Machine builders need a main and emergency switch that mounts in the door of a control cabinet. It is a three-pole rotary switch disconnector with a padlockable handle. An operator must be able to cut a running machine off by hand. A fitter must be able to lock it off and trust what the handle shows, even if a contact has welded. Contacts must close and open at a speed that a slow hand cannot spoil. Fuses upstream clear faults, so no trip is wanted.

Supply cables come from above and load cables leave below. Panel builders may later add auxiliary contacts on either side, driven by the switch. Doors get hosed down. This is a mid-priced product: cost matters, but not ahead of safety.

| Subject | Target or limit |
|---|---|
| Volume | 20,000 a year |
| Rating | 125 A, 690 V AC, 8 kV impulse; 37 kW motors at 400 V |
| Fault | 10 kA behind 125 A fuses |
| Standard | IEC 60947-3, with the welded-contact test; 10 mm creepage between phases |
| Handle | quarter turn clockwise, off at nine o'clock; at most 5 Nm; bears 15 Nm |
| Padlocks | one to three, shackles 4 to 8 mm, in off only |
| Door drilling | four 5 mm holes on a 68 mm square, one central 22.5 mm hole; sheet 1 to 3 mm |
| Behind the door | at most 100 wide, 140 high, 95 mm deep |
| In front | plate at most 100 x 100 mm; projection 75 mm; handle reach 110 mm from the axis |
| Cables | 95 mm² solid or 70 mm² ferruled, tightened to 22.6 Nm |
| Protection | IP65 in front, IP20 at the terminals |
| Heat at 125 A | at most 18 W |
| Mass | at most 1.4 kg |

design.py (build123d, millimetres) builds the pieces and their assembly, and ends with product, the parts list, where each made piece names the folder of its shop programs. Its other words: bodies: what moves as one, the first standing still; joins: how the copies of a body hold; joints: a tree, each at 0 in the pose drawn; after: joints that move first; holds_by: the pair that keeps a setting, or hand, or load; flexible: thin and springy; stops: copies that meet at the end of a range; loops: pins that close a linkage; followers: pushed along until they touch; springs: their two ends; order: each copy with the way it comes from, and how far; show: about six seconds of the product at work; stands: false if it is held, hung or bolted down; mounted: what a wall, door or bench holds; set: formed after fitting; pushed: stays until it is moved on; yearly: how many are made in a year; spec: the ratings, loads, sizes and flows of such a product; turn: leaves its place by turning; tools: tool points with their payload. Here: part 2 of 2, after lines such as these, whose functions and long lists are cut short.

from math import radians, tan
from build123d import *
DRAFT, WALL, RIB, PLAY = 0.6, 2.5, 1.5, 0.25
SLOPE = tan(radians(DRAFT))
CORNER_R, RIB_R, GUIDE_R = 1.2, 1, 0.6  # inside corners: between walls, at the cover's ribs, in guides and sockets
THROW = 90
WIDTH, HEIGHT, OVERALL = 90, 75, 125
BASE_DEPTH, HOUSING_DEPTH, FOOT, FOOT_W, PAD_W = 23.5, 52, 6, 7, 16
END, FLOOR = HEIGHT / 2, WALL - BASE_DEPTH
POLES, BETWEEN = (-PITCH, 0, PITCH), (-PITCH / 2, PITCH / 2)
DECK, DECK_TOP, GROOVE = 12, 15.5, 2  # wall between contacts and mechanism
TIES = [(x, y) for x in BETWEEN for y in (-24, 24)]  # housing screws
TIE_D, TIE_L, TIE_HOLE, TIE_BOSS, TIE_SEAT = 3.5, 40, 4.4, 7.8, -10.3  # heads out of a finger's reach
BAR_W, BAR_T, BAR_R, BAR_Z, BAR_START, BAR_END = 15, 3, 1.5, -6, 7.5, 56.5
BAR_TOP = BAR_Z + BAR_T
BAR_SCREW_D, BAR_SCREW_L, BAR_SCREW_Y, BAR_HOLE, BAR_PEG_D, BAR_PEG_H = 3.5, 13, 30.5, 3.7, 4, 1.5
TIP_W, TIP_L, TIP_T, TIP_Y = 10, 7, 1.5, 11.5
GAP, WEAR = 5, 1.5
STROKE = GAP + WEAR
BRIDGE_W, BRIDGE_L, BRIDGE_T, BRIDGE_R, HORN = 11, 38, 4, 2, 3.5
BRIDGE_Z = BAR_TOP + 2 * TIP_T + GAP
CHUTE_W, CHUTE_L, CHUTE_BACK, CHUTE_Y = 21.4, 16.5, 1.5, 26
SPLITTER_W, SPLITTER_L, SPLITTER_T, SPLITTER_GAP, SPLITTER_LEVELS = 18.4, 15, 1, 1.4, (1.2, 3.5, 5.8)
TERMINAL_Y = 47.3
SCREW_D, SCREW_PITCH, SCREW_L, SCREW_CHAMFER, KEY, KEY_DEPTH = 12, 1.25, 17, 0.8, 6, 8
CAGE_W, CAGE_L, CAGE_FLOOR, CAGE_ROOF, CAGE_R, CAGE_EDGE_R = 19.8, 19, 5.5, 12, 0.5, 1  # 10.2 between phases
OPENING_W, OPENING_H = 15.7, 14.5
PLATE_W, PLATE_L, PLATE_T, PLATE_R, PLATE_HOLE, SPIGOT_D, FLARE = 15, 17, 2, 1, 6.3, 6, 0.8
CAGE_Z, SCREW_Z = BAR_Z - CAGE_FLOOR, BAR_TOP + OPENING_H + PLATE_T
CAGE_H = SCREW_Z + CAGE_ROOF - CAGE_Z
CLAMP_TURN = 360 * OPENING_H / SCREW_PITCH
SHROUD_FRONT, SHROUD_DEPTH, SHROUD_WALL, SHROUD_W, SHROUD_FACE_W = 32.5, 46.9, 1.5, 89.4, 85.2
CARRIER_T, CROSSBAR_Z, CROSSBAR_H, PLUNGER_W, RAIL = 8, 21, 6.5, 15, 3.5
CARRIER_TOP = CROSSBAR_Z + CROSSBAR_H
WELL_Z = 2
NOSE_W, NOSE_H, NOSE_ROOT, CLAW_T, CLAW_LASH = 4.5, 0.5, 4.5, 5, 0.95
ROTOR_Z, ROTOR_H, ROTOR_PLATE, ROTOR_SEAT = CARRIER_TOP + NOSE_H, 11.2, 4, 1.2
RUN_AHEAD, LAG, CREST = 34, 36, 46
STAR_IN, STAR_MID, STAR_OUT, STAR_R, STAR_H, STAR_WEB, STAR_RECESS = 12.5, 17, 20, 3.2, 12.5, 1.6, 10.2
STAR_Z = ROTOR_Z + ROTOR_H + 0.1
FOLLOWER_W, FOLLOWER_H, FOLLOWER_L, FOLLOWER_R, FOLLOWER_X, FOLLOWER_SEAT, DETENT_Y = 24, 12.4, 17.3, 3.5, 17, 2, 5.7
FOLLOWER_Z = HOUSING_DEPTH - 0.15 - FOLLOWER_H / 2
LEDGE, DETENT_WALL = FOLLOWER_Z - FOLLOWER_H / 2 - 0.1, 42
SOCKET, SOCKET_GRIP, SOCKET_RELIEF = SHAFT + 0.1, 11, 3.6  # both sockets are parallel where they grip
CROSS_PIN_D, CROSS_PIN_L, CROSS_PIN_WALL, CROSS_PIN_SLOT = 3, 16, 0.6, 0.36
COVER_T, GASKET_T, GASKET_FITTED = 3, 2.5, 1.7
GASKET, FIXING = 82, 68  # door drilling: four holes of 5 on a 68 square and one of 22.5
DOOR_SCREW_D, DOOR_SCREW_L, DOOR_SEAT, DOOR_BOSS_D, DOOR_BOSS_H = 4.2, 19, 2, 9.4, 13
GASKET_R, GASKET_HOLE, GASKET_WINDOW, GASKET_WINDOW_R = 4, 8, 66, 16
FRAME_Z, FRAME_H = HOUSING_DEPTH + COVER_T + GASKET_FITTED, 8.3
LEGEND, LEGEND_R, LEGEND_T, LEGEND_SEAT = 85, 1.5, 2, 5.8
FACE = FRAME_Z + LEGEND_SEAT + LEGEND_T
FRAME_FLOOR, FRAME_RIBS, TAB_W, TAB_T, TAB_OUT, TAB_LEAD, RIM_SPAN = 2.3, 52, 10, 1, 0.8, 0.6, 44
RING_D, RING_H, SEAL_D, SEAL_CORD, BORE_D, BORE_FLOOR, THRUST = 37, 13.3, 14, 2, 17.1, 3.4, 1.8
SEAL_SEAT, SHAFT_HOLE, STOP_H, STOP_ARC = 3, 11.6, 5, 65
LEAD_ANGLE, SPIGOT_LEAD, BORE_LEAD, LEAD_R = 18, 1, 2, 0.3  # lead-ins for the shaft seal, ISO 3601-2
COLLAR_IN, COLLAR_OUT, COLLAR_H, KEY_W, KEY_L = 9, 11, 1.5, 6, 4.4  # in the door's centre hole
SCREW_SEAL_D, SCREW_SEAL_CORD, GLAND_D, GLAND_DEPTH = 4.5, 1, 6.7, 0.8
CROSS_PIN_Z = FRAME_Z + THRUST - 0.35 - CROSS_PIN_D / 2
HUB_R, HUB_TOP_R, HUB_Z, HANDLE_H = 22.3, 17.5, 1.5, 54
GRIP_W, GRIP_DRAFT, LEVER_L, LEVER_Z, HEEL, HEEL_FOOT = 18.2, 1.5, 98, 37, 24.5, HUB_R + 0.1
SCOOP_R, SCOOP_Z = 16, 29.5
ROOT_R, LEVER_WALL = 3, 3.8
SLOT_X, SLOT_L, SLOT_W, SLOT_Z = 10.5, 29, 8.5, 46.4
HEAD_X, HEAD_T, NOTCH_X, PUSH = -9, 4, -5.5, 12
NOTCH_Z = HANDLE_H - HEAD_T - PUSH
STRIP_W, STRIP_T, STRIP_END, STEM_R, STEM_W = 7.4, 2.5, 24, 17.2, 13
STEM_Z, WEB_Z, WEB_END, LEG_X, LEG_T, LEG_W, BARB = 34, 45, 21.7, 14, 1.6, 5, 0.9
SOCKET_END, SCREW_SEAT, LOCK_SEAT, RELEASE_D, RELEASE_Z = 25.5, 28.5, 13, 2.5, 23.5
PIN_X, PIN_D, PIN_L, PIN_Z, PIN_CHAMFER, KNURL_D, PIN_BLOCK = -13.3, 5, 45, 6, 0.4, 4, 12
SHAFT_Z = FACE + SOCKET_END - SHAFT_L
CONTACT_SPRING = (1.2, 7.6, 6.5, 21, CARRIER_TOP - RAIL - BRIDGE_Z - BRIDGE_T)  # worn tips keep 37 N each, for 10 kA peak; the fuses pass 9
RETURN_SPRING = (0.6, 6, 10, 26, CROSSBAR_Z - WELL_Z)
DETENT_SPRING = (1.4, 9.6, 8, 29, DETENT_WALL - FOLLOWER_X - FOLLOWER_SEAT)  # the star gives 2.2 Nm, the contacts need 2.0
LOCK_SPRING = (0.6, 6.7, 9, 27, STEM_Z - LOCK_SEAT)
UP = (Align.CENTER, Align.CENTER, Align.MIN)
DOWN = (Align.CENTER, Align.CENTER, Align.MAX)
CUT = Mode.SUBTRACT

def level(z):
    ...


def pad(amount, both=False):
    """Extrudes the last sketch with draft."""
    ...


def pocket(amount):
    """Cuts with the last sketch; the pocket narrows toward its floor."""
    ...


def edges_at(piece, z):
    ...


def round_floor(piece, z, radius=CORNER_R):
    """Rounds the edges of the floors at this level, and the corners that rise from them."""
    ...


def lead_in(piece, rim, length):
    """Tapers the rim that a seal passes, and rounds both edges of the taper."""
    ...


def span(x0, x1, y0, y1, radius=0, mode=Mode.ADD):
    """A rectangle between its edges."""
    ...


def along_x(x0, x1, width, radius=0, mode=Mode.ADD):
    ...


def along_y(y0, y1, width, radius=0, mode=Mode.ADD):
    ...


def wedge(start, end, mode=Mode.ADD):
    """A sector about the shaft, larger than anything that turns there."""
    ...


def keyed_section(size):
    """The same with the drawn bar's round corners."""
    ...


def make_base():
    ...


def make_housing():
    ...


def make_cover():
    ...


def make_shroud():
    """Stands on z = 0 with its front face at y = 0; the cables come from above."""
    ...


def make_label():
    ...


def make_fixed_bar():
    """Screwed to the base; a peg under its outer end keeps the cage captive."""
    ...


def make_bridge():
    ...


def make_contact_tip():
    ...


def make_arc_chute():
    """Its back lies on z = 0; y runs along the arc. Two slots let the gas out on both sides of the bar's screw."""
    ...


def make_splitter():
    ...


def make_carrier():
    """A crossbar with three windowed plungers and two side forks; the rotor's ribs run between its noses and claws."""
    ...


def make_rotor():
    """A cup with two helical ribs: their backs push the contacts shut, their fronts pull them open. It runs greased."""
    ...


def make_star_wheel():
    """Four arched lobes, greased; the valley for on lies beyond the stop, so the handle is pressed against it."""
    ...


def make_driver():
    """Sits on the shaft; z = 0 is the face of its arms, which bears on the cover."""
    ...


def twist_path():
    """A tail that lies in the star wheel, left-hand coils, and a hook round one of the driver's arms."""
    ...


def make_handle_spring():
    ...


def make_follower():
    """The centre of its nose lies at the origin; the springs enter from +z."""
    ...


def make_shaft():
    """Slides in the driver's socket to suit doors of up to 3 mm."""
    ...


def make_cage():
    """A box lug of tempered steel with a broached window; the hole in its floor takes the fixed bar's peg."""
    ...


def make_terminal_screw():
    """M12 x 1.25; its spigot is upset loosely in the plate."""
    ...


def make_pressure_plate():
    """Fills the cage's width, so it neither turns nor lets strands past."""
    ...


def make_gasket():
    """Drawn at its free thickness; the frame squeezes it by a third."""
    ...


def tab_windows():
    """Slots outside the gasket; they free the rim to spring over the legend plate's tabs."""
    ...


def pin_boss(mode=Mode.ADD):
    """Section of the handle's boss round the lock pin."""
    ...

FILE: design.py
def make_frame():
    with BuildPart() as frame:
        with BuildSketch():
            RectangleRounded(WIDTH, WIDTH, 5)
        extrude(amount=FRAME_H, taper=1)
        fillet(frame.edges().group_by(Axis.Z)[-1], 1.2)
        with BuildSketch(level(FRAME_H)):
            RectangleRounded(LEGEND + 0.3, LEGEND + 0.3, LEGEND_R + 0.1)
        pocket(FRAME_FLOOR - FRAME_H)
        fillet(edges_at(frame, FRAME_FLOOR), CORNER_R)
        # Ribs under the legend plate
        with BuildSketch(level(FRAME_FLOOR)):
            with PolarLocations(FRAME_RIBS / 2, 4):
                Rectangle(RIB, LEGEND + 2)
        pad(LEGEND_SEAT - FRAME_FLOOR)
        # Lock ring with the seal's bore and the blind hole for the lock pin
        with BuildSketch():
            Circle(RING_D / 2)
        pad(RING_H)
        fillet(edges_at(frame, FRAME_FLOOR).sort_by(SortBy.LENGTH)[-1], CORNER_R)
        with BuildSketch():
            Circle(RING_D / 2 - 2.2)
            Circle(BORE_D / 2 + 2.2, mode=CUT)
            along_x(-RING_D, 0, PIN_BLOCK, mode=CUT)
            with PolarLocations(0, 3, -90, 270):
                along_x(0, RING_D, RIB, mode=CUT)
        pocket(RING_H - FRAME_FLOOR)
        round_floor(frame, RING_H - FRAME_FLOOR)
        with BuildSketch(level(BORE_FLOOR)):
            Circle(BORE_D / 2)
        extrude(amount=RING_H, taper=-DRAFT, mode=CUT)
        lead_in(frame, edges_at(frame, RING_H).sort_by(SortBy.LENGTH)[0], BORE_LEAD)
        with BuildSketch(level(RING_H)):
            with Locations((PIN_X, 0)):
                Circle(PIN_D / 2 + 0.3)
        pocket(-PUSH)
        # Stops at off and on meet the boss round the handle's lock pin
        with BuildSketch(level(RING_H)):
            wedge(180, 180 + STOP_ARC)
            wedge(180 - THROW - STOP_ARC, 180 - THROW)
            Circle(RING_D / 2 - 1.5, mode=Mode.INTERSECT)
            Circle(BORE_D / 2 + 1.5, mode=CUT)
            with PolarLocations(0, 2, 0, -2 * THROW):
                pin_boss(CUT)
        pad(STOP_H)
        with BuildSketch(level(RING_H + STOP_H)):
            for angle in (180 + 0.75 * STOP_ARC, 180 - THROW - 0.75 * STOP_ARC):
                with PolarLocations(-PIN_X, 1, angle):
                    Circle(RIB)
        pocket(-STOP_H)
        # One key sets the frame to the body, the other the legend plate to the frame
        with BuildSketch():
            Circle(COLLAR_OUT)
            Circle(COLLAR_IN, mode=CUT)
            along_x(-RING_D, 0, KEY_W, mode=Mode.INTERSECT)
        pad(-KEY_L)
        with BuildSketch(level(FRAME_FLOOR)):
            along_y(-RING_D / 2 - 1.8, 1 - RING_D / 2, KEY_W)
        pad(LEGEND_SEAT + LEGEND_T - FRAME_FLOOR)
        with BuildSketch():
            Circle(CROSS_PIN_L / 2 + 0.6)
        pocket(THRUST)
        Hole(SHAFT_HOLE / 2)
        add(tab_windows(), mode=CUT)
        # Collars round the screws limit the gasket's squeeze, and a ring seals under each head
        with GridLocations(FIXING, FIXING, 2, 2):
            Cylinder(GASKET_HOLE / 2, GASKET_FITTED, align=DOWN)
            Hole(DOOR_SCREW_D / 2 + 0.2)
            with Locations((0, 0, DOOR_SEAT)):
                Cylinder(DOOR_SCREW_D + 0.2, FRAME_FLOOR, align=UP, mode=CUT)
                Cylinder(GLAND_D / 2, GLAND_DEPTH, align=DOWN, mode=CUT)
    return frame.part


def make_legend_plate():
    with BuildPart() as plate:
        with BuildSketch():
            RectangleRounded(LEGEND, LEGEND, LEGEND_R)
            Circle(RING_D / 2 + 0.2, mode=CUT)
            along_y(-RING_D / 2 - 2, 0, KEY_W + 0.4, mode=CUT)  # keyway under the hub
            along_x(0, HUB_R - 1, 3.5, mode=CUT)  # a screwdriver here springs the plate out
        pad(LEGEND_T)
        with BuildSketch():  # the lower tab hooks in and the other three snap
            with PolarLocations(LEGEND / 2, 4):
                along_x(-1, TAB_OUT, TAB_W)
        pad(TAB_T)
        chamfer(plate.edges().group_by(Axis.Z)[0].sort_by(lambda edge: max(abs(edge.center().X), edge.center().Y))[-3:], TAB_LEAD)
        # Ticks at off and on
        with BuildSketch(level(LEGEND_T)):
            with PolarLocations(25.5, 2, 180 - THROW, 2 * THROW):
                SlotOverall(4, 1.6)
        pocket(-0.3)
    return plate.part


def hub_cone(inset=0, mode=Mode.ADD):
    with Locations((0, 0, HUB_Z)):
        Cone(HUB_R - inset, HUB_TOP_R - inset, HANDLE_H - HUB_Z, align=UP, mode=mode)


def grip_half(z):
    return GRIP_W / 2 + (HANDLE_H - z) * tan(radians(GRIP_DRAFT))


def scoops(inset=0):
    """The room on both sides of the grip: a flat flank that runs out into the hub on a radius."""
    start = Vector(grip_half(SCOOP_Z) - inset, SCOOP_Z)
    top = Vector(grip_half(HANDLE_H + 1) - inset, HANDLE_H + 1)
    with BuildPart() as room:
        with BuildSketch(Plane.YZ):
            with BuildLine():
                arc = JernArc(start, start - top, SCOOP_R + inset, 88)
                Polyline(arc @ 1, ((arc @ 1).X, top.Y), top, start)
            make_face()
        extrude(amount=2 * HUB_R, both=True)
        mirror(about=Plane.XZ)
    return room.part


def slider_room():
    """Channel, stem pocket and spring well, all open to the front."""
    with BuildPart() as room:
        for z, end in ((SCREW_SEAT, WEB_END + 0.2), (HANDLE_H - STRIP_T - PUSH - 0.3, STRIP_END + 0.2)):
            with BuildSketch(level(z)):
                along_x(HEAD_X - 3, end, STRIP_W + 0.1 + 2 * (z - SCREW_SEAT) * SLOPE, 1.4)
            extrude(amount=HANDLE_H + 1 - z, taper=-DRAFT)
        fillet(edges_at(room, SCREW_SEAT), GUIDE_R)
        with BuildSketch(level(SCREW_SEAT)):  # a flat seat for the handle screw
            Circle(STRIP_W / 2 - 0.1)
        extrude(amount=GUIDE_R, taper=-DRAFT)
        with BuildSketch(level(STEM_Z - PUSH - 0.3)):
            stem(0.1)
        extrude(amount=HANDLE_H - STEM_Z, taper=-DRAFT)
        with BuildSketch(level(LOCK_SEAT)):
            with Locations((PIN_X, 0)):
                Circle(LOCK_SPRING[1] / 2 + 0.2)
        extrude(amount=NOTCH_Z + 1 - LOCK_SEAT, taper=-DRAFT)
    return room.part


def stem(play=0):
    """Section of the slider's stem, with the keyway in its nose."""
    Circle(STEM_R + play)
    along_x(-HUB_R, HEAD_X - 0.5 + play, STEM_W + 2 * play, mode=Mode.INTERSECT)
    along_x(-HUB_R, 0.9 - STEM_R - play, 2.8 - 2 * play, mode=CUT)


def hub_room():
    """The hollow behind the hub, round the socket, the lock and the channel."""
    with BuildPart() as room:
        hub_cone(WALL)
        add(scoops(2), mode=CUT)
        with BuildSketch(level(HUB_Z)):
            along_x(0, HEEL_FOOT - 1.8, 2 * grip_half(HUB_Z) - 4.6, CORNER_R)
        pad(NOTCH_Z)
        split(bisect_by=level(NOTCH_Z - 2), keep=Keep.BOTTOM)
        with BuildSketch(level(SOCKET_END)):
            Rectangle(2 * HUB_R, STRIP_W + 3.4)
        extrude(amount=NOTCH_Z, taper=-DRAFT, mode=CUT)
        with BuildSketch(level(STEM_Z - PUSH - 2.3)):
            along_x(-HUB_R, HEAD_X + 1.6, 2 * HUB_R)
            Rectangle(3 * HUB_R, STEM_W + 4.4, mode=Mode.INTERSECT)
        extrude(amount=NOTCH_Z, taper=-DRAFT, mode=CUT)
        with BuildSketch(level(PIN_Z + 0.2)):
            pin_boss()
        extrude(amount=NOTCH_Z, taper=-DRAFT, mode=CUT)
    return room.part


def heel():
    """The column under the lever's root, with its sides in line with the grip's."""
    with BuildPart() as column:
        with BuildSketch(level(HUB_Z)):
            along_x(0, HEEL_FOOT, 2 * grip_half(HUB_Z))
        with BuildSketch(level(LEVER_Z)):
            along_x(0, HEEL, 2 * grip_half(LEVER_Z))
        loft()
    return column.part


def lever_room(wall):
    half = grip_half(LEVER_Z)
    along_x(HEEL + wall, LEVER_L - half, 2 * (half - wall))
    with Locations((LEVER_L - half, 0)):
        Circle(half - wall)


def padlock_openings():
    with Locations((SLOT_X, SLOT_Z)):
        SlotOverall(SLOT_L, SLOT_W)
    span(HEAD_X - 0.1, NOTCH_X, NOTCH_Z + 0.15, HANDLE_H - 3.5)


def make_handle():
    """z = 0 is the face of the legend plate; the pointer is toward -x."""
    spigot_end = FRAME_Z + BORE_FLOOR - FACE
    with BuildPart() as handle:
        hub_cone()
        add(scoops(), mode=CUT)
        fillet(handle.edges().filter_by(lambda edge: edge.geom_type not in (GeomType.LINE, GeomType.CIRCLE)), 1.2)
        add(heel())
        with BuildSketch(level(LEVER_Z)):
            with Locations((LEVER_L / 2, 0)):
                SlotOverall(LEVER_L, 2 * grip_half(LEVER_Z))
        extrude(amount=HANDLE_H - LEVER_Z, taper=GRIP_DRAFT)
        fillet(handle.edges().filter_by(Axis.Y).filter_by_position(Axis.Z, LEVER_Z - 0.1, LEVER_Z + 0.1), ROOT_R)
        with BuildSketch(level(NOTCH_Z)):
            along_x(-2 * HUB_R, HEAD_X, 2 * HUB_R)
        extrude(amount=HANDLE_H, taper=-DRAFT, mode=CUT)
        fillet(handle.edges().group_by(Axis.Z)[-1].filter_by_position(Axis.X, 0, LEVER_L), 1.2)
        add(hub_room(), mode=CUT)
        # Spigot with the seal's seat and the shaft's socket
        with BuildSketch(level(spigot_end + SEAL_SEAT)):
            Circle(BORE_D / 2 - 0.12)
        extrude(amount=SCREW_SEAT - spigot_end + 5, taper=-DRAFT)
        with BuildSketch(level(spigot_end)):
            Circle(SEAL_D / 2)
        extrude(amount=SEAL_SEAT, taper=-DRAFT)
        lead_in(handle, edges_at(handle, spigot_end)[0], SPIGOT_LEAD)
        with BuildSketch(level(SOCKET_END)):  # the flats are relieved between the lands that drive
            with PolarLocations(0, 2, angular_range=180):
                RectangleRounded(SOCKET + 2, SOCKET_RELIEF, 0.8)
        extrude(amount=spigot_end - SOCKET_END, taper=-DRAFT, mode=CUT)
        fillet(handle.edges(Select.LAST).group_by(Axis.Z)[-1], GUIDE_R)
        with BuildSketch(level(SOCKET_END)):
            keyed_section(SOCKET)
        extrude(amount=-SOCKET_GRIP, mode=CUT)
        with BuildSketch(level(SOCKET_END - SOCKET_GRIP)):
            keyed_section(SOCKET + 0.1)
        extrude(amount=spigot_end - SOCKET_END + SOCKET_GRIP, taper=-DRAFT, mode=CUT)
        # A ring on the shaft's end seals the screw hole
        with Locations((0, 0, SOCKET_END)):
            Cylinder(GLAND_D / 2, GLAND_DEPTH, align=UP, mode=CUT)
        # A pin through the heel frees the slider's barb, and so the handle screw
        with Locations(Plane.YZ.offset(HUB_R) * Pos(0, RELEASE_Z)):
            Cylinder(RELEASE_D / 2, 2 * WALL, mode=CUT)
        add(slider_room(), mode=CUT)
        with BuildSketch(level(SCREW_SEAT)):
            Circle(2.25)
            along_x(LEG_X - BARB, LEG_X + LEG_T + 0.15, LEG_W + 0.6)
        pocket(SOCKET_END - SCREW_SEAT)
        with BuildSketch(level(LOCK_SEAT)):
            with Locations((PIN_X, 0)):
                Circle(PIN_D / 2 + 0.15)
        pocket(PIN_Z - LOCK_SEAT)
        with BuildSketch(Plane.XZ):
            padlock_openings()
        extrude(amount=GRIP_W / 2 + 2, both=True, taper=-DRAFT, mode=CUT)
        rims = handle.edges(Select.LAST).filter_by_position(Axis.X, NOTCH_X + 1, LEVER_L)
        fillet(rims.filter_by(lambda edge: abs(edge.center().Y) > GRIP_W / 2), 0.6)
        # The lever is cored between ribs
        with BuildSketch(level(LEVER_Z)):
            lever_room(LEVER_WALL)
            with Locations(((HEEL + LEVER_L) / 2, 0)), GridLocations((LEVER_L - HEEL) / 4, 0, 3, 1):
                Rectangle(RIB, GRIP_W, mode=CUT)
        pocket(HANDLE_H - LEVER_Z - WALL)
        round_floor(handle, HANDLE_H - WALL)
    return handle.part


def make_slider():
    """Pressed in at its arrow, it drives the lock pin home and clears the padlock slot."""
    with BuildPart() as slider:
        with BuildSketch(level(HANDLE_H - HEAD_T)):
            Circle(STEM_R + 1.2)
            along_x(-HUB_R, HEAD_X - 0.15, GRIP_W + 0.4, mode=Mode.INTERSECT)
        pad(HEAD_T)
        fillet(slider.edges().filter_by_position(Axis.Z, HANDLE_H - HEAD_T + 1, HANDLE_H - 1).sort_by(Axis.X)[:2], 2)
        fillet(slider.edges().group_by(Axis.Z)[-1].sort_by(Axis.X)[:-1], 1.2)
        with BuildSketch(level(HANDLE_H - STRIP_T)):
            along_x(HEAD_X - 3, STRIP_END, STRIP_W, 1.5)
        pad(STRIP_T)
        with BuildSketch(level(HANDLE_H)):
            Polygon((-16, 0), (-10.2, -3.2), (-10.2, 3.2), align=None)
        pocket(-0.4)
        with BuildSketch(level(HANDLE_H - HEAD_T)):
            stem()
        pad(STEM_Z - HANDLE_H + HEAD_T)
        with BuildSketch(level(STEM_Z)):  # cored beside the pin
            with Locations((PIN_X, 0)), GridLocations(0, 8.4, 1, 2):
                SlotOverall(4.2, 2)
        pocket(HANDLE_H - HEAD_T - STEM_Z)
        add(Pos(PIN_X, 0, PIN_Z) * make_lock_pin(), mode=CUT)
        # The web keeps shackles out until the pin is engaged
        with BuildSketch(level(HANDLE_H - STRIP_T)):
            along_x(HEAD_X - 1.2, WEB_END, 3)
        pad(WEB_Z - HANDLE_H + STRIP_T)
        with BuildSketch(level(WEB_Z)):
            along_x(HEAD_X - 1.2, NOTCH_X - 1, WALL)
        pad(NOTCH_Z + 3 - WEB_Z)
        # A barbed leg snaps through the channel's floor and stops the slider flush
        back, tip = LEG_X + LEG_T, SOCKET_END - 3
        with BuildSketch(level(tip)):
            along_x(LEG_X + 0.3, back - 0.2, LEG_W - 0.6)
        extrude(amount=HANDLE_H - STRIP_T - tip, taper=-DRAFT)
        with BuildSketch(Plane.XZ):
            Polygon((back - 0.5, tip + 0.1), (back + BARB, SOCKET_END - 0.5), (back + BARB, SOCKET_END), (back - 0.5, SOCKET_END), align=None)
        extrude(amount=LEG_W / 2 - 0.5, both=True)
    return slider.part


def make_lock_pin():
    """Knurled where the slider is moulded round it."""
    with BuildPart() as pin:
        Cylinder(PIN_D / 2, STEM_Z - PIN_Z, align=UP)
        chamfer(pin.edges().sort_by(Axis.Z)[0], PIN_CHAMFER)
        Cylinder(KNURL_D / 2, PIN_L, align=UP)
    return pin.part


def coil(wire, outer, coils, free, fitted):
    with BuildPart() as spring:
        Cylinder(outer / 2, fitted, align=UP)
        Hole(outer / 2 - wire)
    return spring.part


def make_contact_spring():
    return coil(*CONTACT_SPRING)


def make_return_spring():
    return coil(*RETURN_SPRING)


def make_detent_spring():
    return coil(*DETENT_SPRING)


def make_lock_spring():
    return coil(*LOCK_SPRING)


def make_tapping_screw(d, length):
    with BuildPart() as screw:
        with BuildSketch(Plane.XZ) as half:
            Polygon((0, -length), (0.1 * d, -length), (d / 2, 0.8 * d - length), (d / 2, 0), (0.95 * d, 0),
                    (0.95 * d, 0.83 * d), (0, 0.83 * d), align=None)
            fillet(half.vertices().group_by(Axis.Y)[-1].sort_by(Axis.X)[-1], 0.35 * d)
        revolve(axis=Axis.Z)
        with BuildSketch(level(0.83 * d)):
            with PolarLocations(0, 2, angular_range=180):
                Rectangle(d, d / 4)
        extrude(amount=-d / 2, mode=CUT)
    return screw.part


def make_handle_screw():
    """ISO 4762 M4 x 12."""
    with BuildPart() as screw:
        Cylinder(3.5, 4, align=UP)
        Cylinder(2, 12, align=DOWN)
        with BuildSketch(level(4)):
            RegularPolygon(1.5, 6, major_radius=False)
        extrude(amount=-2.2, mode=CUT)
    return screw.part


def make_cross_pin():
    """ISO 8752 spring pin."""
    with BuildPart() as pin:
        Cylinder(CROSS_PIN_D / 2, CROSS_PIN_L)
        chamfer(pin.edges().filter_by(GeomType.CIRCLE), CROSS_PIN_WALL, CROSS_PIN_WALL / 2)
        Hole(CROSS_PIN_D / 2 - CROSS_PIN_WALL)
        with Locations((0, -CROSS_PIN_D / 2)):
            Box(CROSS_PIN_SLOT, CROSS_PIN_D, CROSS_PIN_L, mode=CUT)
    return pin.part


def make_o_ring(bore, cord):
    with BuildPart() as seal:
        Torus((bore + cord) / 2, cord / 2)
    return seal.part


UPRIGHT = Pos(0, FACE, OVERALL / 2) * Rot(90, 0, 0)


def at(x=0, y=0, z=0):
    return UPRIGHT * Pos(x, y, z)


SIDES = [UPRIGHT * Rot(0, 0, turn) for turn in (0, 180)]
TERMINALS = [at(x) * Rot(0, 0, turn) for turn in (0, 180) for x in POLES]  # the load side repeats the line side

if __name__ == "__main__":
    bar, bridge, tip, chute, splitter = make_fixed_bar(), make_bridge(), make_contact_tip(), make_arc_chute(), make_splitter()
    cage, terminal_screw, plate, shroud = make_cage(), make_terminal_screw(), make_pressure_plate(), make_shroud()
    contact_spring, return_spring, detent_spring = make_contact_spring(), make_return_spring(), make_detent_spring()
    housing_screw, door_screw = make_tapping_screw(TIE_D, TIE_L), make_tapping_screw(DOOR_SCREW_D, DOOR_SCREW_L)
    bar_screw = make_tapping_screw(BAR_SCREW_D, BAR_SCREW_L)
    follower, screw_seal = make_follower(), make_o_ring(SCREW_SEAL_D, SCREW_SEAL_CORD)
    door_seats = [at(z=FRAME_Z + DOOR_SEAT) * place for place in GridLocations(FIXING, FIXING, 2, 2)]
    assembly = Compound(children=[
        at() * make_housing(),  # Housing-1
        at() * make_base(),  # Base-1
        at(z=HOUSING_DEPTH) * make_cover(),  # Cover-1
        *[at(x, y, TIE_SEAT) * Rot(180, 0, 0) * housing_screw for x, y in TIES],  # Housing screw
        at(-WIDTH / 2) * Rot(0, DRAFT - 90, 0) * make_label(),  # Label-1
        *[place * Pos(0, 0, BAR_Z) * bar for place in TERMINALS],  # Fixed bar
        *[place * Pos(0, BAR_SCREW_Y, BAR_TOP) * bar_screw for place in TERMINALS],  # Bar screw
        *[place * Pos(0, TIP_Y, BAR_TOP) * tip for place in TERMINALS],  # Contact tip
        *[place * Pos(0, TIP_Y, BRIDGE_Z) * Rot(180, 0, 0) * tip for place in TERMINALS],  # Contact tip
        *[at(x, 0, BRIDGE_Z) * bridge for x in POLES],  # Bridge
        *[at(x, 0, BRIDGE_Z + BRIDGE_T) * contact_spring for x in POLES],  # Contact spring
        *[place * Pos(0, CHUTE_Y, BAR_TOP) * Rot(90, 0, 0) * chute for place in TERMINALS],  # Arc chute
        *[place * Pos(0, CHUTE_Y - CHUTE_BACK, BAR_TOP + z) * splitter for place in TERMINALS for z in SPLITTER_LEVELS],  # Splitter
        *[place * Pos(0, TERMINAL_Y, CAGE_Z) * cage for place in TERMINALS],  # Cage
        *[place * Pos(0, TERMINAL_Y, SCREW_Z) * terminal_screw for place in TERMINALS],  # Terminal screw
        *[place * Pos(0, TERMINAL_Y, SCREW_Z - PLATE_T) * plate for place in TERMINALS],  # Pressure plate
        *[side * Pos(0, END, SHROUD_FRONT) * Rot(-90, 0, 0) * shroud for side in SIDES],  # Shroud
        at() * make_carrier(),  # Carrier-1
        *[at(x, 0, WELL_Z) * return_spring for x in BETWEEN],  # Return spring
        at(z=ROTOR_Z) * make_rotor(),  # Rotor-1
        at(z=STAR_Z) * make_star_wheel(),  # Star wheel-1
        at(z=STAR_Z + STAR_WEB) * make_handle_spring(),  # Handle spring-1
        at(z=HOUSING_DEPTH) * make_driver(),  # Driver-1
        *[side * Pos(FOLLOWER_X, 0, FOLLOWER_Z) * Rot(0, 90, 0) * follower for side in SIDES],  # Follower
        *[side * Pos(FOLLOWER_X + FOLLOWER_SEAT, y, FOLLOWER_Z) * Rot(0, 90, 0) * detent_spring
          for side in SIDES for y in (-DETENT_Y, DETENT_Y)],  # Detent spring
        at(z=SHAFT_Z) * make_shaft(),  # Shaft-1
        at(z=CROSS_PIN_Z) * Rot(90, 0, 0) * make_cross_pin(),  # Cross pin-1
        at(z=HOUSING_DEPTH + COVER_T) * make_gasket(),  # Gasket-1
        at(z=FRAME_Z) * make_frame(),  # Frame-1
        *[seat * Pos(0, 0, -GLAND_DEPTH / 2) * screw_seal for seat in door_seats],  # Screw seal
        *[seat * door_screw for seat in door_seats],  # Door screw
        at(z=FRAME_Z + LEGEND_SEAT) * make_legend_plate(),  # Legend plate-1
        at(z=FRAME_Z + BORE_FLOOR + SEAL_SEAT / 2) * make_o_ring(SEAL_D, SEAL_CORD),  # Shaft seal-1
        at(z=FACE + SOCKET_END + GLAND_DEPTH / 2) * screw_seal,  # Screw seal-5
        at(z=FACE) * make_handle(),  # Handle-1
        at(z=FACE + SCREW_SEAT) * make_handle_screw(),  # Handle screw-1
        at(PIN_X, 0, FACE + LOCK_SEAT) * make_lock_spring(),  # Lock spring-1
        at(PIN_X, 0, FACE + PIN_Z) * make_lock_pin(),  # Lock pin-1
        at(z=FACE) * make_slider(),  # Slider-1
    ])


def point(x=0, y=0, z=0):
    return list(at(x, y, z).position)


def copies(name, count, first=1):
    return [f"{name}-{k}" for k in range(first, first + count)]


def put(names, way, travel):
    return {"put": names, "from": way, "travel": travel}


FRONT, REAR, ABOVE, BELOW, LEFT = [0, -1, 0], [0, 1, 0], [0, 0, 1], [0, 0, -1], [-1, 0, 0]
CLAMPS = list(enumerate([(x, side) for side in (1, -1) for x in POLES], 1))
TWIST_ENDS = [point(*(twist_path() @ end + Vector(0, 0, STAR_Z + STAR_WEB))) for end in (0, 1)]
BLACK, SPRING = "#1b1b1d plastic", {"material": "spring steel", "finish": "phosphated steel"}
STAINLESS = {"material": "stainless steel 304", "finish": "stainless steel"}  # on the wet side of the seals

product = {
    "name": "Three-pole rotary switch disconnector, 125 A",
    "yearly": 20000,
    "pieces": {
        "Housing": {"folder": "housing", "material": "PA6-GF30 V0", "finish": BLACK},
        "Base": {"folder": "base", "material": "PA6-GF30 V0", "finish": BLACK},
        "Cover": {"folder": "cover", "material": "PA6-GF30 V0", "finish": BLACK},
        "Shroud": {"folder": "shroud", "material": "PA6 V0", "finish": "#dededc plastic"},
        "Label": {"folder": "label", "material": "polyester film", "finish": "#c9cbd0 plastic"},
        "Fixed bar": {"folder": "fixed_bar", "material": "copper ETP", "finish": "silver"},
        "Bridge": {"folder": "bridge", "material": "copper ETP", "finish": "silver"},
        "Contact tip": {"folder": "contact_tip", "material": "silver contact AgNi", "finish": "silver"},
        "Arc chute": {"folder": "arc_chute", "material": "PBT-GF30 V0", "finish": "#b9a98c plastic"},
        "Splitter": {"folder": "splitter", "material": "steel DC01", "finish": "nickel"},
        "Cage": {"folder": "cage", "material": "steel C45", "finish": "zinc steel",
                 "threads": [{"male": False, "d": SCREW_D, "pitch": SCREW_PITCH, "from": [0, 0, CAGE_H], "to": [0, 0, CAGE_H - CAGE_ROOF]}]},
        "Terminal screw": {"folder": "terminal_screw", "material": "case-hardening steel 16MnCr5", "finish": "zinc steel", "set": True,
                           "threads": [{"male": True, "d": SCREW_D, "pitch": SCREW_PITCH, "from": [0, 0, 0], "to": [0, 0, SCREW_L]}]},
        "Pressure plate": {"folder": "pressure_plate", "material": "steel C45", "finish": "zinc steel"},
        "Carrier": {"folder": "carrier", "material": "PBT-GF30 V0", "finish": "#b4c2bc plastic"},
        "Rotor": {"folder": "rotor", "material": "PA6-GF30", "finish": "#e6e0cc plastic"},
        "Star wheel": {"folder": "star_wheel", "material": "PA6-GF30", "finish": "#e6e0cc plastic"},
        "Driver": {"folder": "driver", "material": "sintered steel", "finish": "blackened steel"},
        "Follower": {"folder": "follower", "material": "acetal (POM)", "finish": "white plastic"},
        "Shaft": {"folder": "shaft", "material": "steel C45", "finish": "zinc steel"},
        "Gasket": {"folder": "gasket", "material": "foam", "finish": "black rubber"},  # closed-cell EPDM
        "Frame": {"folder": "frame", "material": "PA6-GF30", "finish": BLACK},
        "Legend plate": {"folder": "legend_plate", "material": "PC", "finish": "#eee84e plastic"},
        "Handle": {"folder": "handle", "material": "PA6-GF30", "finish": "#a51e26 plastic"},
        "Slider": {"folder": "slider", "material": "PA6-GF30", "finish": "#dad9d0 plastic"},
        "Lock pin": {"folder": "lock_pin", "material": "stainless steel 420", "finish": "stainless steel"},
        "Contact spring": {"folder": "contact_spring", **SPRING},
        "Return spring": {"folder": "return_spring", **SPRING},
        "Detent spring": {"folder": "detent_spring", **SPRING},
        "Handle spring": {"folder": "handle_spring", **SPRING},
        "Lock spring": {"folder": "lock_spring", **STAINLESS},
        "Housing screw": {"bought": f"TAPPING {TIE_D}x{TIE_L}"},
        "Bar screw": {"bought": f"TAPPING {BAR_SCREW_D}x{BAR_SCREW_L}"},
        "Door screw": {"bought": f"TAPPING {DOOR_SCREW_D}x{DOOR_SCREW_L}", **STAINLESS},
        "Handle screw": {"bought": "ISO4762 M4x12", **STAINLESS},
        "Shaft seal": {"bought": f"ORING {SEAL_D}x{SEAL_CORD}"},
        "Screw seal": {"bought": f"ORING {SCREW_SEAL_D}x{SCREW_SEAL_CORD}"},
        "Cross pin": {"bought": "slotted spring pin ISO 8752 3 x 16, heavy duty, 6.32 kN", "material": "spring steel",
                      "finish": "oiled spring steel", "grams": 0.53, "flexible": True},
    },
    "bodies": {
        "body": ["Housing-1"],
        # The shaft has under a degree of play in each socket and slides in the driver's
        "handle": ["Handle-1", "Handle screw-1", "Shaft-1", "Cross pin-1", "Driver-1", "Lock spring-1", "Screw seal-5", "Shaft seal-1"],
        "star": ["Star wheel-1", "Handle spring-1"],
        "rotor": ["Rotor-1"],
        "lock": ["Slider-1", "Lock pin-1"],
        "carrier": ["Carrier-1", *copies("Contact spring", 3)],
        **{f"bridge {k}": [f"Bridge-{k}", f"Contact tip-{k + 6}", f"Contact tip-{k + 9}"] for k in (1, 2, 3)},
        **{f"follower {k}": [f"Follower-{k}"] for k in (1, 2)},
        **{f"clamp {k}": [f"Terminal screw-{k}"] for k, _ in CLAMPS},
        **{f"plate {k}": [f"Pressure plate-{k}"] for k, _ in CLAMPS},
    },
    "joins": [
        # Silver-brazed by induction, which leaves the bars' outer ends half-hard
        *[[f"Contact tip-{k}", f"Fixed bar-{k}", "solder"] for k, _ in CLAMPS],
        *[[f"Contact tip-{k + 6}", f"Bridge-{(k - 1) % 3 + 1}", "solder"] for k, _ in CLAMPS],
        *[[shroud, "Housing-1", "snap"] for shroud in copies("Shroud", 2)],
        ["Label-1", "Housing-1", "glue"],  # its rear end sticks to the base
        ["Handle screw-1", "Shaft-1", "glue"],  # removable thread locker
        ["Legend plate-1", "Frame-1", "snap"],
        ["Cross pin-1", "Shaft-1", "press"],
        ["Slider-1", "Lock pin-1", "overmould"],
        ["Slider-1", "Handle-1", "snap"],  # captive behind its barb, but free to slide in
    ],
    "joints": [
        {"name": "switch", "type": "hinge", "on": "body", "moves": "handle", "at": point(z=HOUSING_DEPTH), "axis": REAR,
         "range": [0, THROW], "holds_by": ["Follower-1", "Star wheel-1"]},
        {"name": "snap", "type": "hinge", "on": "handle", "moves": "star", "at": point(z=STAR_Z + STAR_WEB / 2), "axis": FRONT,
         "range": [0, RUN_AHEAD], "after": {"switch": CREST}},
        {"name": "lag", "type": "hinge", "on": "star", "moves": "rotor", "at": point(z=ROTOR_Z + ROTOR_H), "axis": FRONT, "range": [0, LAG]},
        # Only at off: at other angles the pin meets the frame's ring after 0.5
        {"name": "lock", "type": "slide", "on": "handle", "moves": "lock", "at": point(PIN_X, 0, FACE + STEM_Z), "axis": REAR, "range": [0, PUSH]},
        # The cam pushes the carrier shut by its noses and pulls it open by its claws; the return springs take up the lash
        {"name": "carrier", "type": "slide", "on": "body", "moves": "carrier", "at": point(z=DECK_TOP), "axis": REAR,
         "range": [0, STROKE + CLAW_LASH]},
        # A bridge also rocks in its window until both tips bear
        *[{"name": f"bridge {k}", "type": "slide", "on": "carrier", "moves": f"bridge {k}", "at": point(x, 0, BRIDGE_Z), "axis": FRONT,
           "range": [0, WEAR]} for k, x in enumerate(POLES, 1)],
        *[{"name": f"follower {k}", "type": "slide", "on": "body", "moves": f"follower {k}", "at": point(side * FOLLOWER_X, 0, FOLLOWER_Z),
           "axis": [side, 0, 0], "range": [0, STAR_OUT + FOLLOWER_R - FOLLOWER_X]} for k, side in ((1, 1), (2, -1))],
        *[{"name": f"clamp {k}", "type": "screw", "on": "body", "moves": f"clamp {k}", "at": point(x, side * TERMINAL_Y, SCREW_Z),
           "axis": REAR, "pitch": SCREW_PITCH, "range": [0, CLAMP_TURN]} for k, (x, side) in CLAMPS],
        *[{"name": f"plate {k}", "type": "slide", "on": "body", "moves": f"plate {k}", "at": point(x, side * TERMINAL_Y, SCREW_Z - PLATE_T / 2),
           "axis": REAR, "range": [0, OPENING_H]} for k, (x, side) in CLAMPS],
    ],
    # Each terminal screw's upset spigot turns in its plate
    "loops": [{"between": [f"plate {k}", f"clamp {k}"], "at": point(x, side * TERMINAL_Y, SCREW_Z - PLATE_T / 4), "axis": REAR}
              for k, (x, side) in CLAMPS],
    "stops": [
        *[{"joint": "switch", "at": turn, "between": ["Handle-1", "Frame-1"]} for turn in (0, THROW)],
        *[{"joint": "snap", "at": turn, "between": ["Star wheel-1", "Driver-1"]} for turn in (0, RUN_AHEAD)],
        *[{"joint": "lag", "at": turn, "between": ["Rotor-1", "Star wheel-1"]} for turn in (0, LAG)],
        {"joint": "lock", "at": 0, "between": ["Slider-1", "Handle-1"]},
        {"joint": "lock", "at": PUSH, "between": ["Slider-1", "Handle-1"]},
        *[{"joint": f"clamp {k}", "at": turn, "between": [f"Pressure plate-{k}", f"{piece}-{k}"]}
          for k, _ in CLAMPS for turn, piece in ((0, "Cage"), (CLAMP_TURN, "Fixed bar"))],
    ],
    "followers": [
        {"joint": "carrier", "between": ["Carrier-1", "Rotor-1"], "pushed": True},
        *[{"joint": f"bridge {k}", "between": [f"Contact tip-{k + 6}", f"Contact tip-{k}"], "toward": -1} for k in (1, 2, 3)],
        *[{"joint": f"follower {k}", "between": [f"Follower-{k}", "Star wheel-1"], "toward": -1} for k in (1, 2)],
    ],
    "springs": [
        *[{"copy": f"Contact spring-{k}", "from": ["carrier", point(x, 0, CARRIER_TOP - RAIL)],
           "to": [f"bridge {k}", point(x, 0, BRIDGE_Z + BRIDGE_T)]} for k, x in enumerate(POLES, 1)],
        *[{"copy": f"Return spring-{k}", "from": ["body", point(x, 0, WELL_Z)], "to": ["carrier", point(x, 0, CROSSBAR_Z)]}
          for k, x in enumerate(BETWEEN, 1)],
        *[{"copy": f"Detent spring-{2 * k + n}", "from": ["body", point(side * DETENT_WALL, side * y, FOLLOWER_Z)],
           "to": [f"follower {k}", point(side * (FOLLOWER_X + FOLLOWER_SEAT), side * y, FOLLOWER_Z)]}
          for k, side in ((1, 1), (2, -1)) for n, y in ((-1, -DETENT_Y), (0, DETENT_Y))],
        {"copy": "Handle spring-1", "from": ["star", TWIST_ENDS[0]], "to": ["handle", TWIST_ENDS[1]]},
        {"copy": "Lock spring-1", "from": ["handle", point(PIN_X, 0, FACE + LOCK_SEAT)], "to": ["lock", point(PIN_X, 0, FACE + STEM_Z)]},
    ],
    "order": [
        *[{"group": f"bridge {k}", "steps": [{"put": [f"Bridge-{k}"]}, put([f"Contact tip-{k + 6}", f"Contact tip-{k + 9}"], REAR, 10)]}
          for k in (1, 2, 3)],
        {"group": "carrier", "steps": [{"put": ["Carrier-1"]}, *[{"put": [f"@bridge {k}"], "path": [[0, -4, 0], [0, 0, 30]]} for k in (1, 2, 3)],
                                       put(copies("Contact spring", 3), ABOVE, 30)]},
        *[{"group": f"chute {k}", "steps": [{"put": [f"Arc chute-{k}"]}, put(copies("Splitter", 3, 3 * k - 2), [0, 0, -side], 15)]}
          for k, (_, side) in CLAMPS],
        *[{"group": f"cage {k}", "steps": [{"put": [f"Cage-{k}"]}, put([f"Terminal screw-{k}"], FRONT, 15),
                                           {"put": [f"Pressure plate-{k}"], "path": [[0, 5, 0], [0, 0, 25]]}]} for k, _ in CLAMPS],
        *[{"group": f"terminal {k}", "steps": [{"put": [f"Fixed bar-{k}"]}, put([f"Contact tip-{k}"], FRONT, 10),
                                               {"put": [f"@cage {k}"], "path": [[0, 2, 0], [0, 0, 25 * side]]}]} for k, (_, side) in CLAMPS],
        {"group": "star", "steps": [{"put": ["Star wheel-1"]}, put(["Handle spring-1"], FRONT, 15), put(["Driver-1"], FRONT, 20)]},
        *[{"group": f"detent {k}", "steps": [{"put": [f"Follower-{k}"]}, put(copies("Detent spring", 2, 2 * k - 1), [side, 0, 0], 20)]}
          for k, side in ((1, 1), (2, -1))],
        {"group": "shaft", "steps": [{"put": ["Shaft-1"]}, put(["Cross pin-1"], ABOVE, 20)]},
        {"group": "lock", "steps": [{"put": ["Lock pin-1"]}, put(["Slider-1"], FRONT, 30)]},  # moulded round it
        {"group": "handle", "steps": [{"put": ["Handle-1"]}, put(["Screw seal-5", "Shaft seal-1"], REAR, 35)]},
        {"put": ["Base-1"]},
        *[put([f"@terminal {k}"], FRONT, 30) for k, _ in CLAMPS],
        put(copies("Bar screw", 6), FRONT, 45),
        *[put([f"@chute {k}"], FRONT, 30) for k, _ in CLAMPS],
        put(copies("Return spring", 2), FRONT, 30),
        put(["@carrier"], FRONT, 30),
        put(["Housing-1"], FRONT, 45),
        {**put(["Rotor-1"], FRONT, 30), "turn": {"at": point(), "axis": FRONT, "angle": 65}},
        *[put([f"@detent {k}"], FRONT, 25) for k in (1, 2)],
        put(["@star"], FRONT, 20),  # pliers spread the followers, which went in with their springs slack

        put(["Cover-1"], FRONT, 45),
        put(copies("Housing screw", 4), REAR, 65),
        put(["Shroud-1"], ABOVE, 30),
        put(["Shroud-2"], BELOW, 30),
        put(["Label-1"], LEFT, 10),
        put(["@shaft"], FRONT, 25),
        # On site the terminals are tightened first; the door then lies between cover and gasket
        put(["Gasket-1"], FRONT, 45),
        put(["Frame-1"], FRONT, 45),
        put(copies("Screw seal", 4), FRONT, 20),
        put(copies("Door screw", 4), FRONT, 35),
        put(["Legend plate-1"], FRONT, 35),
        put(["@handle"], FRONT, 40),
        put(["Handle screw-1"], FRONT, 45),
        put(["Lock spring-1"], FRONT, 50),
        put(["@lock"], FRONT, 55),
    ],
    "show": [
        {"move": {"switch": RUN_AHEAD, "snap": RUN_AHEAD}, "seconds": 0.6, "steady": True},
        {"move": {"switch": RUN_AHEAD + LAG, "lag": LAG}, "seconds": 0.5, "steady": True},
        {"move": {"switch": RUN_AHEAD + CREST + 2}, "seconds": 0.4, "steady": True},
        {"move": {"snap": 0}, "seconds": 0.1},  # quick make
        {"move": {"switch": THROW}, "seconds": 0.6},
        {"move": {"switch": THROW - LAG, "lag": 0}, "seconds": 0.5, "steady": True},
        {"move": {"switch": CREST - 2}, "seconds": 0.5, "steady": True},
        {"move": {"snap": RUN_AHEAD}, "seconds": 0.1},  # quick break
        {"move": {"switch": 0, "snap": 0}, "seconds": 0.7},
        {"move": {"lock": PUSH}, "seconds": 1},
        {"move": {"lock": 0}, "seconds": 1},
    ],
    "stands": False,
    "mounted": ["Frame-1", "Cover-1"],
    "spec": {"volts": 690, "amps": 125, "hz": 50, "ka": 10, "bil_kv": 8, "watts_lost": 16, "grams": 1200,
             "ip": 20,  # with a cable or a whole web in each mouth, and unused screws run down; IP65 in front of the door
             "size": [None, None, OVERALL],
             "mates": [["Frame-1", "holes 68"], ["Cover-1", "holes 68"], ["Cage-1", "conductor 95 mm2"], ["Handle-1", "padlock shackles 4 to 8"]],
             # Slider, handle and legend plate come off before the four door screws
             "swap": {"pull": REAR, "grip": "Housing-1", "release": "Door screw-1", "live": False, "tools": True},
             "work": [{"drive": "switch", "by": "hand", "out": "carrier", "travel": STROKE}],
             # A hand's full force on the lever, and the rated torque of a terminal; switching takes about 4 Nm
             "loads": [{"joint": "switch", "newton_metres": 15}, {"joint": "clamp 1", "newton_metres": 22.6},
                       {"on": "Handle-1", "newtons": 200, "way": FRONT, "at": point(75, 0, FACE + HANDLE_H)}]},
}
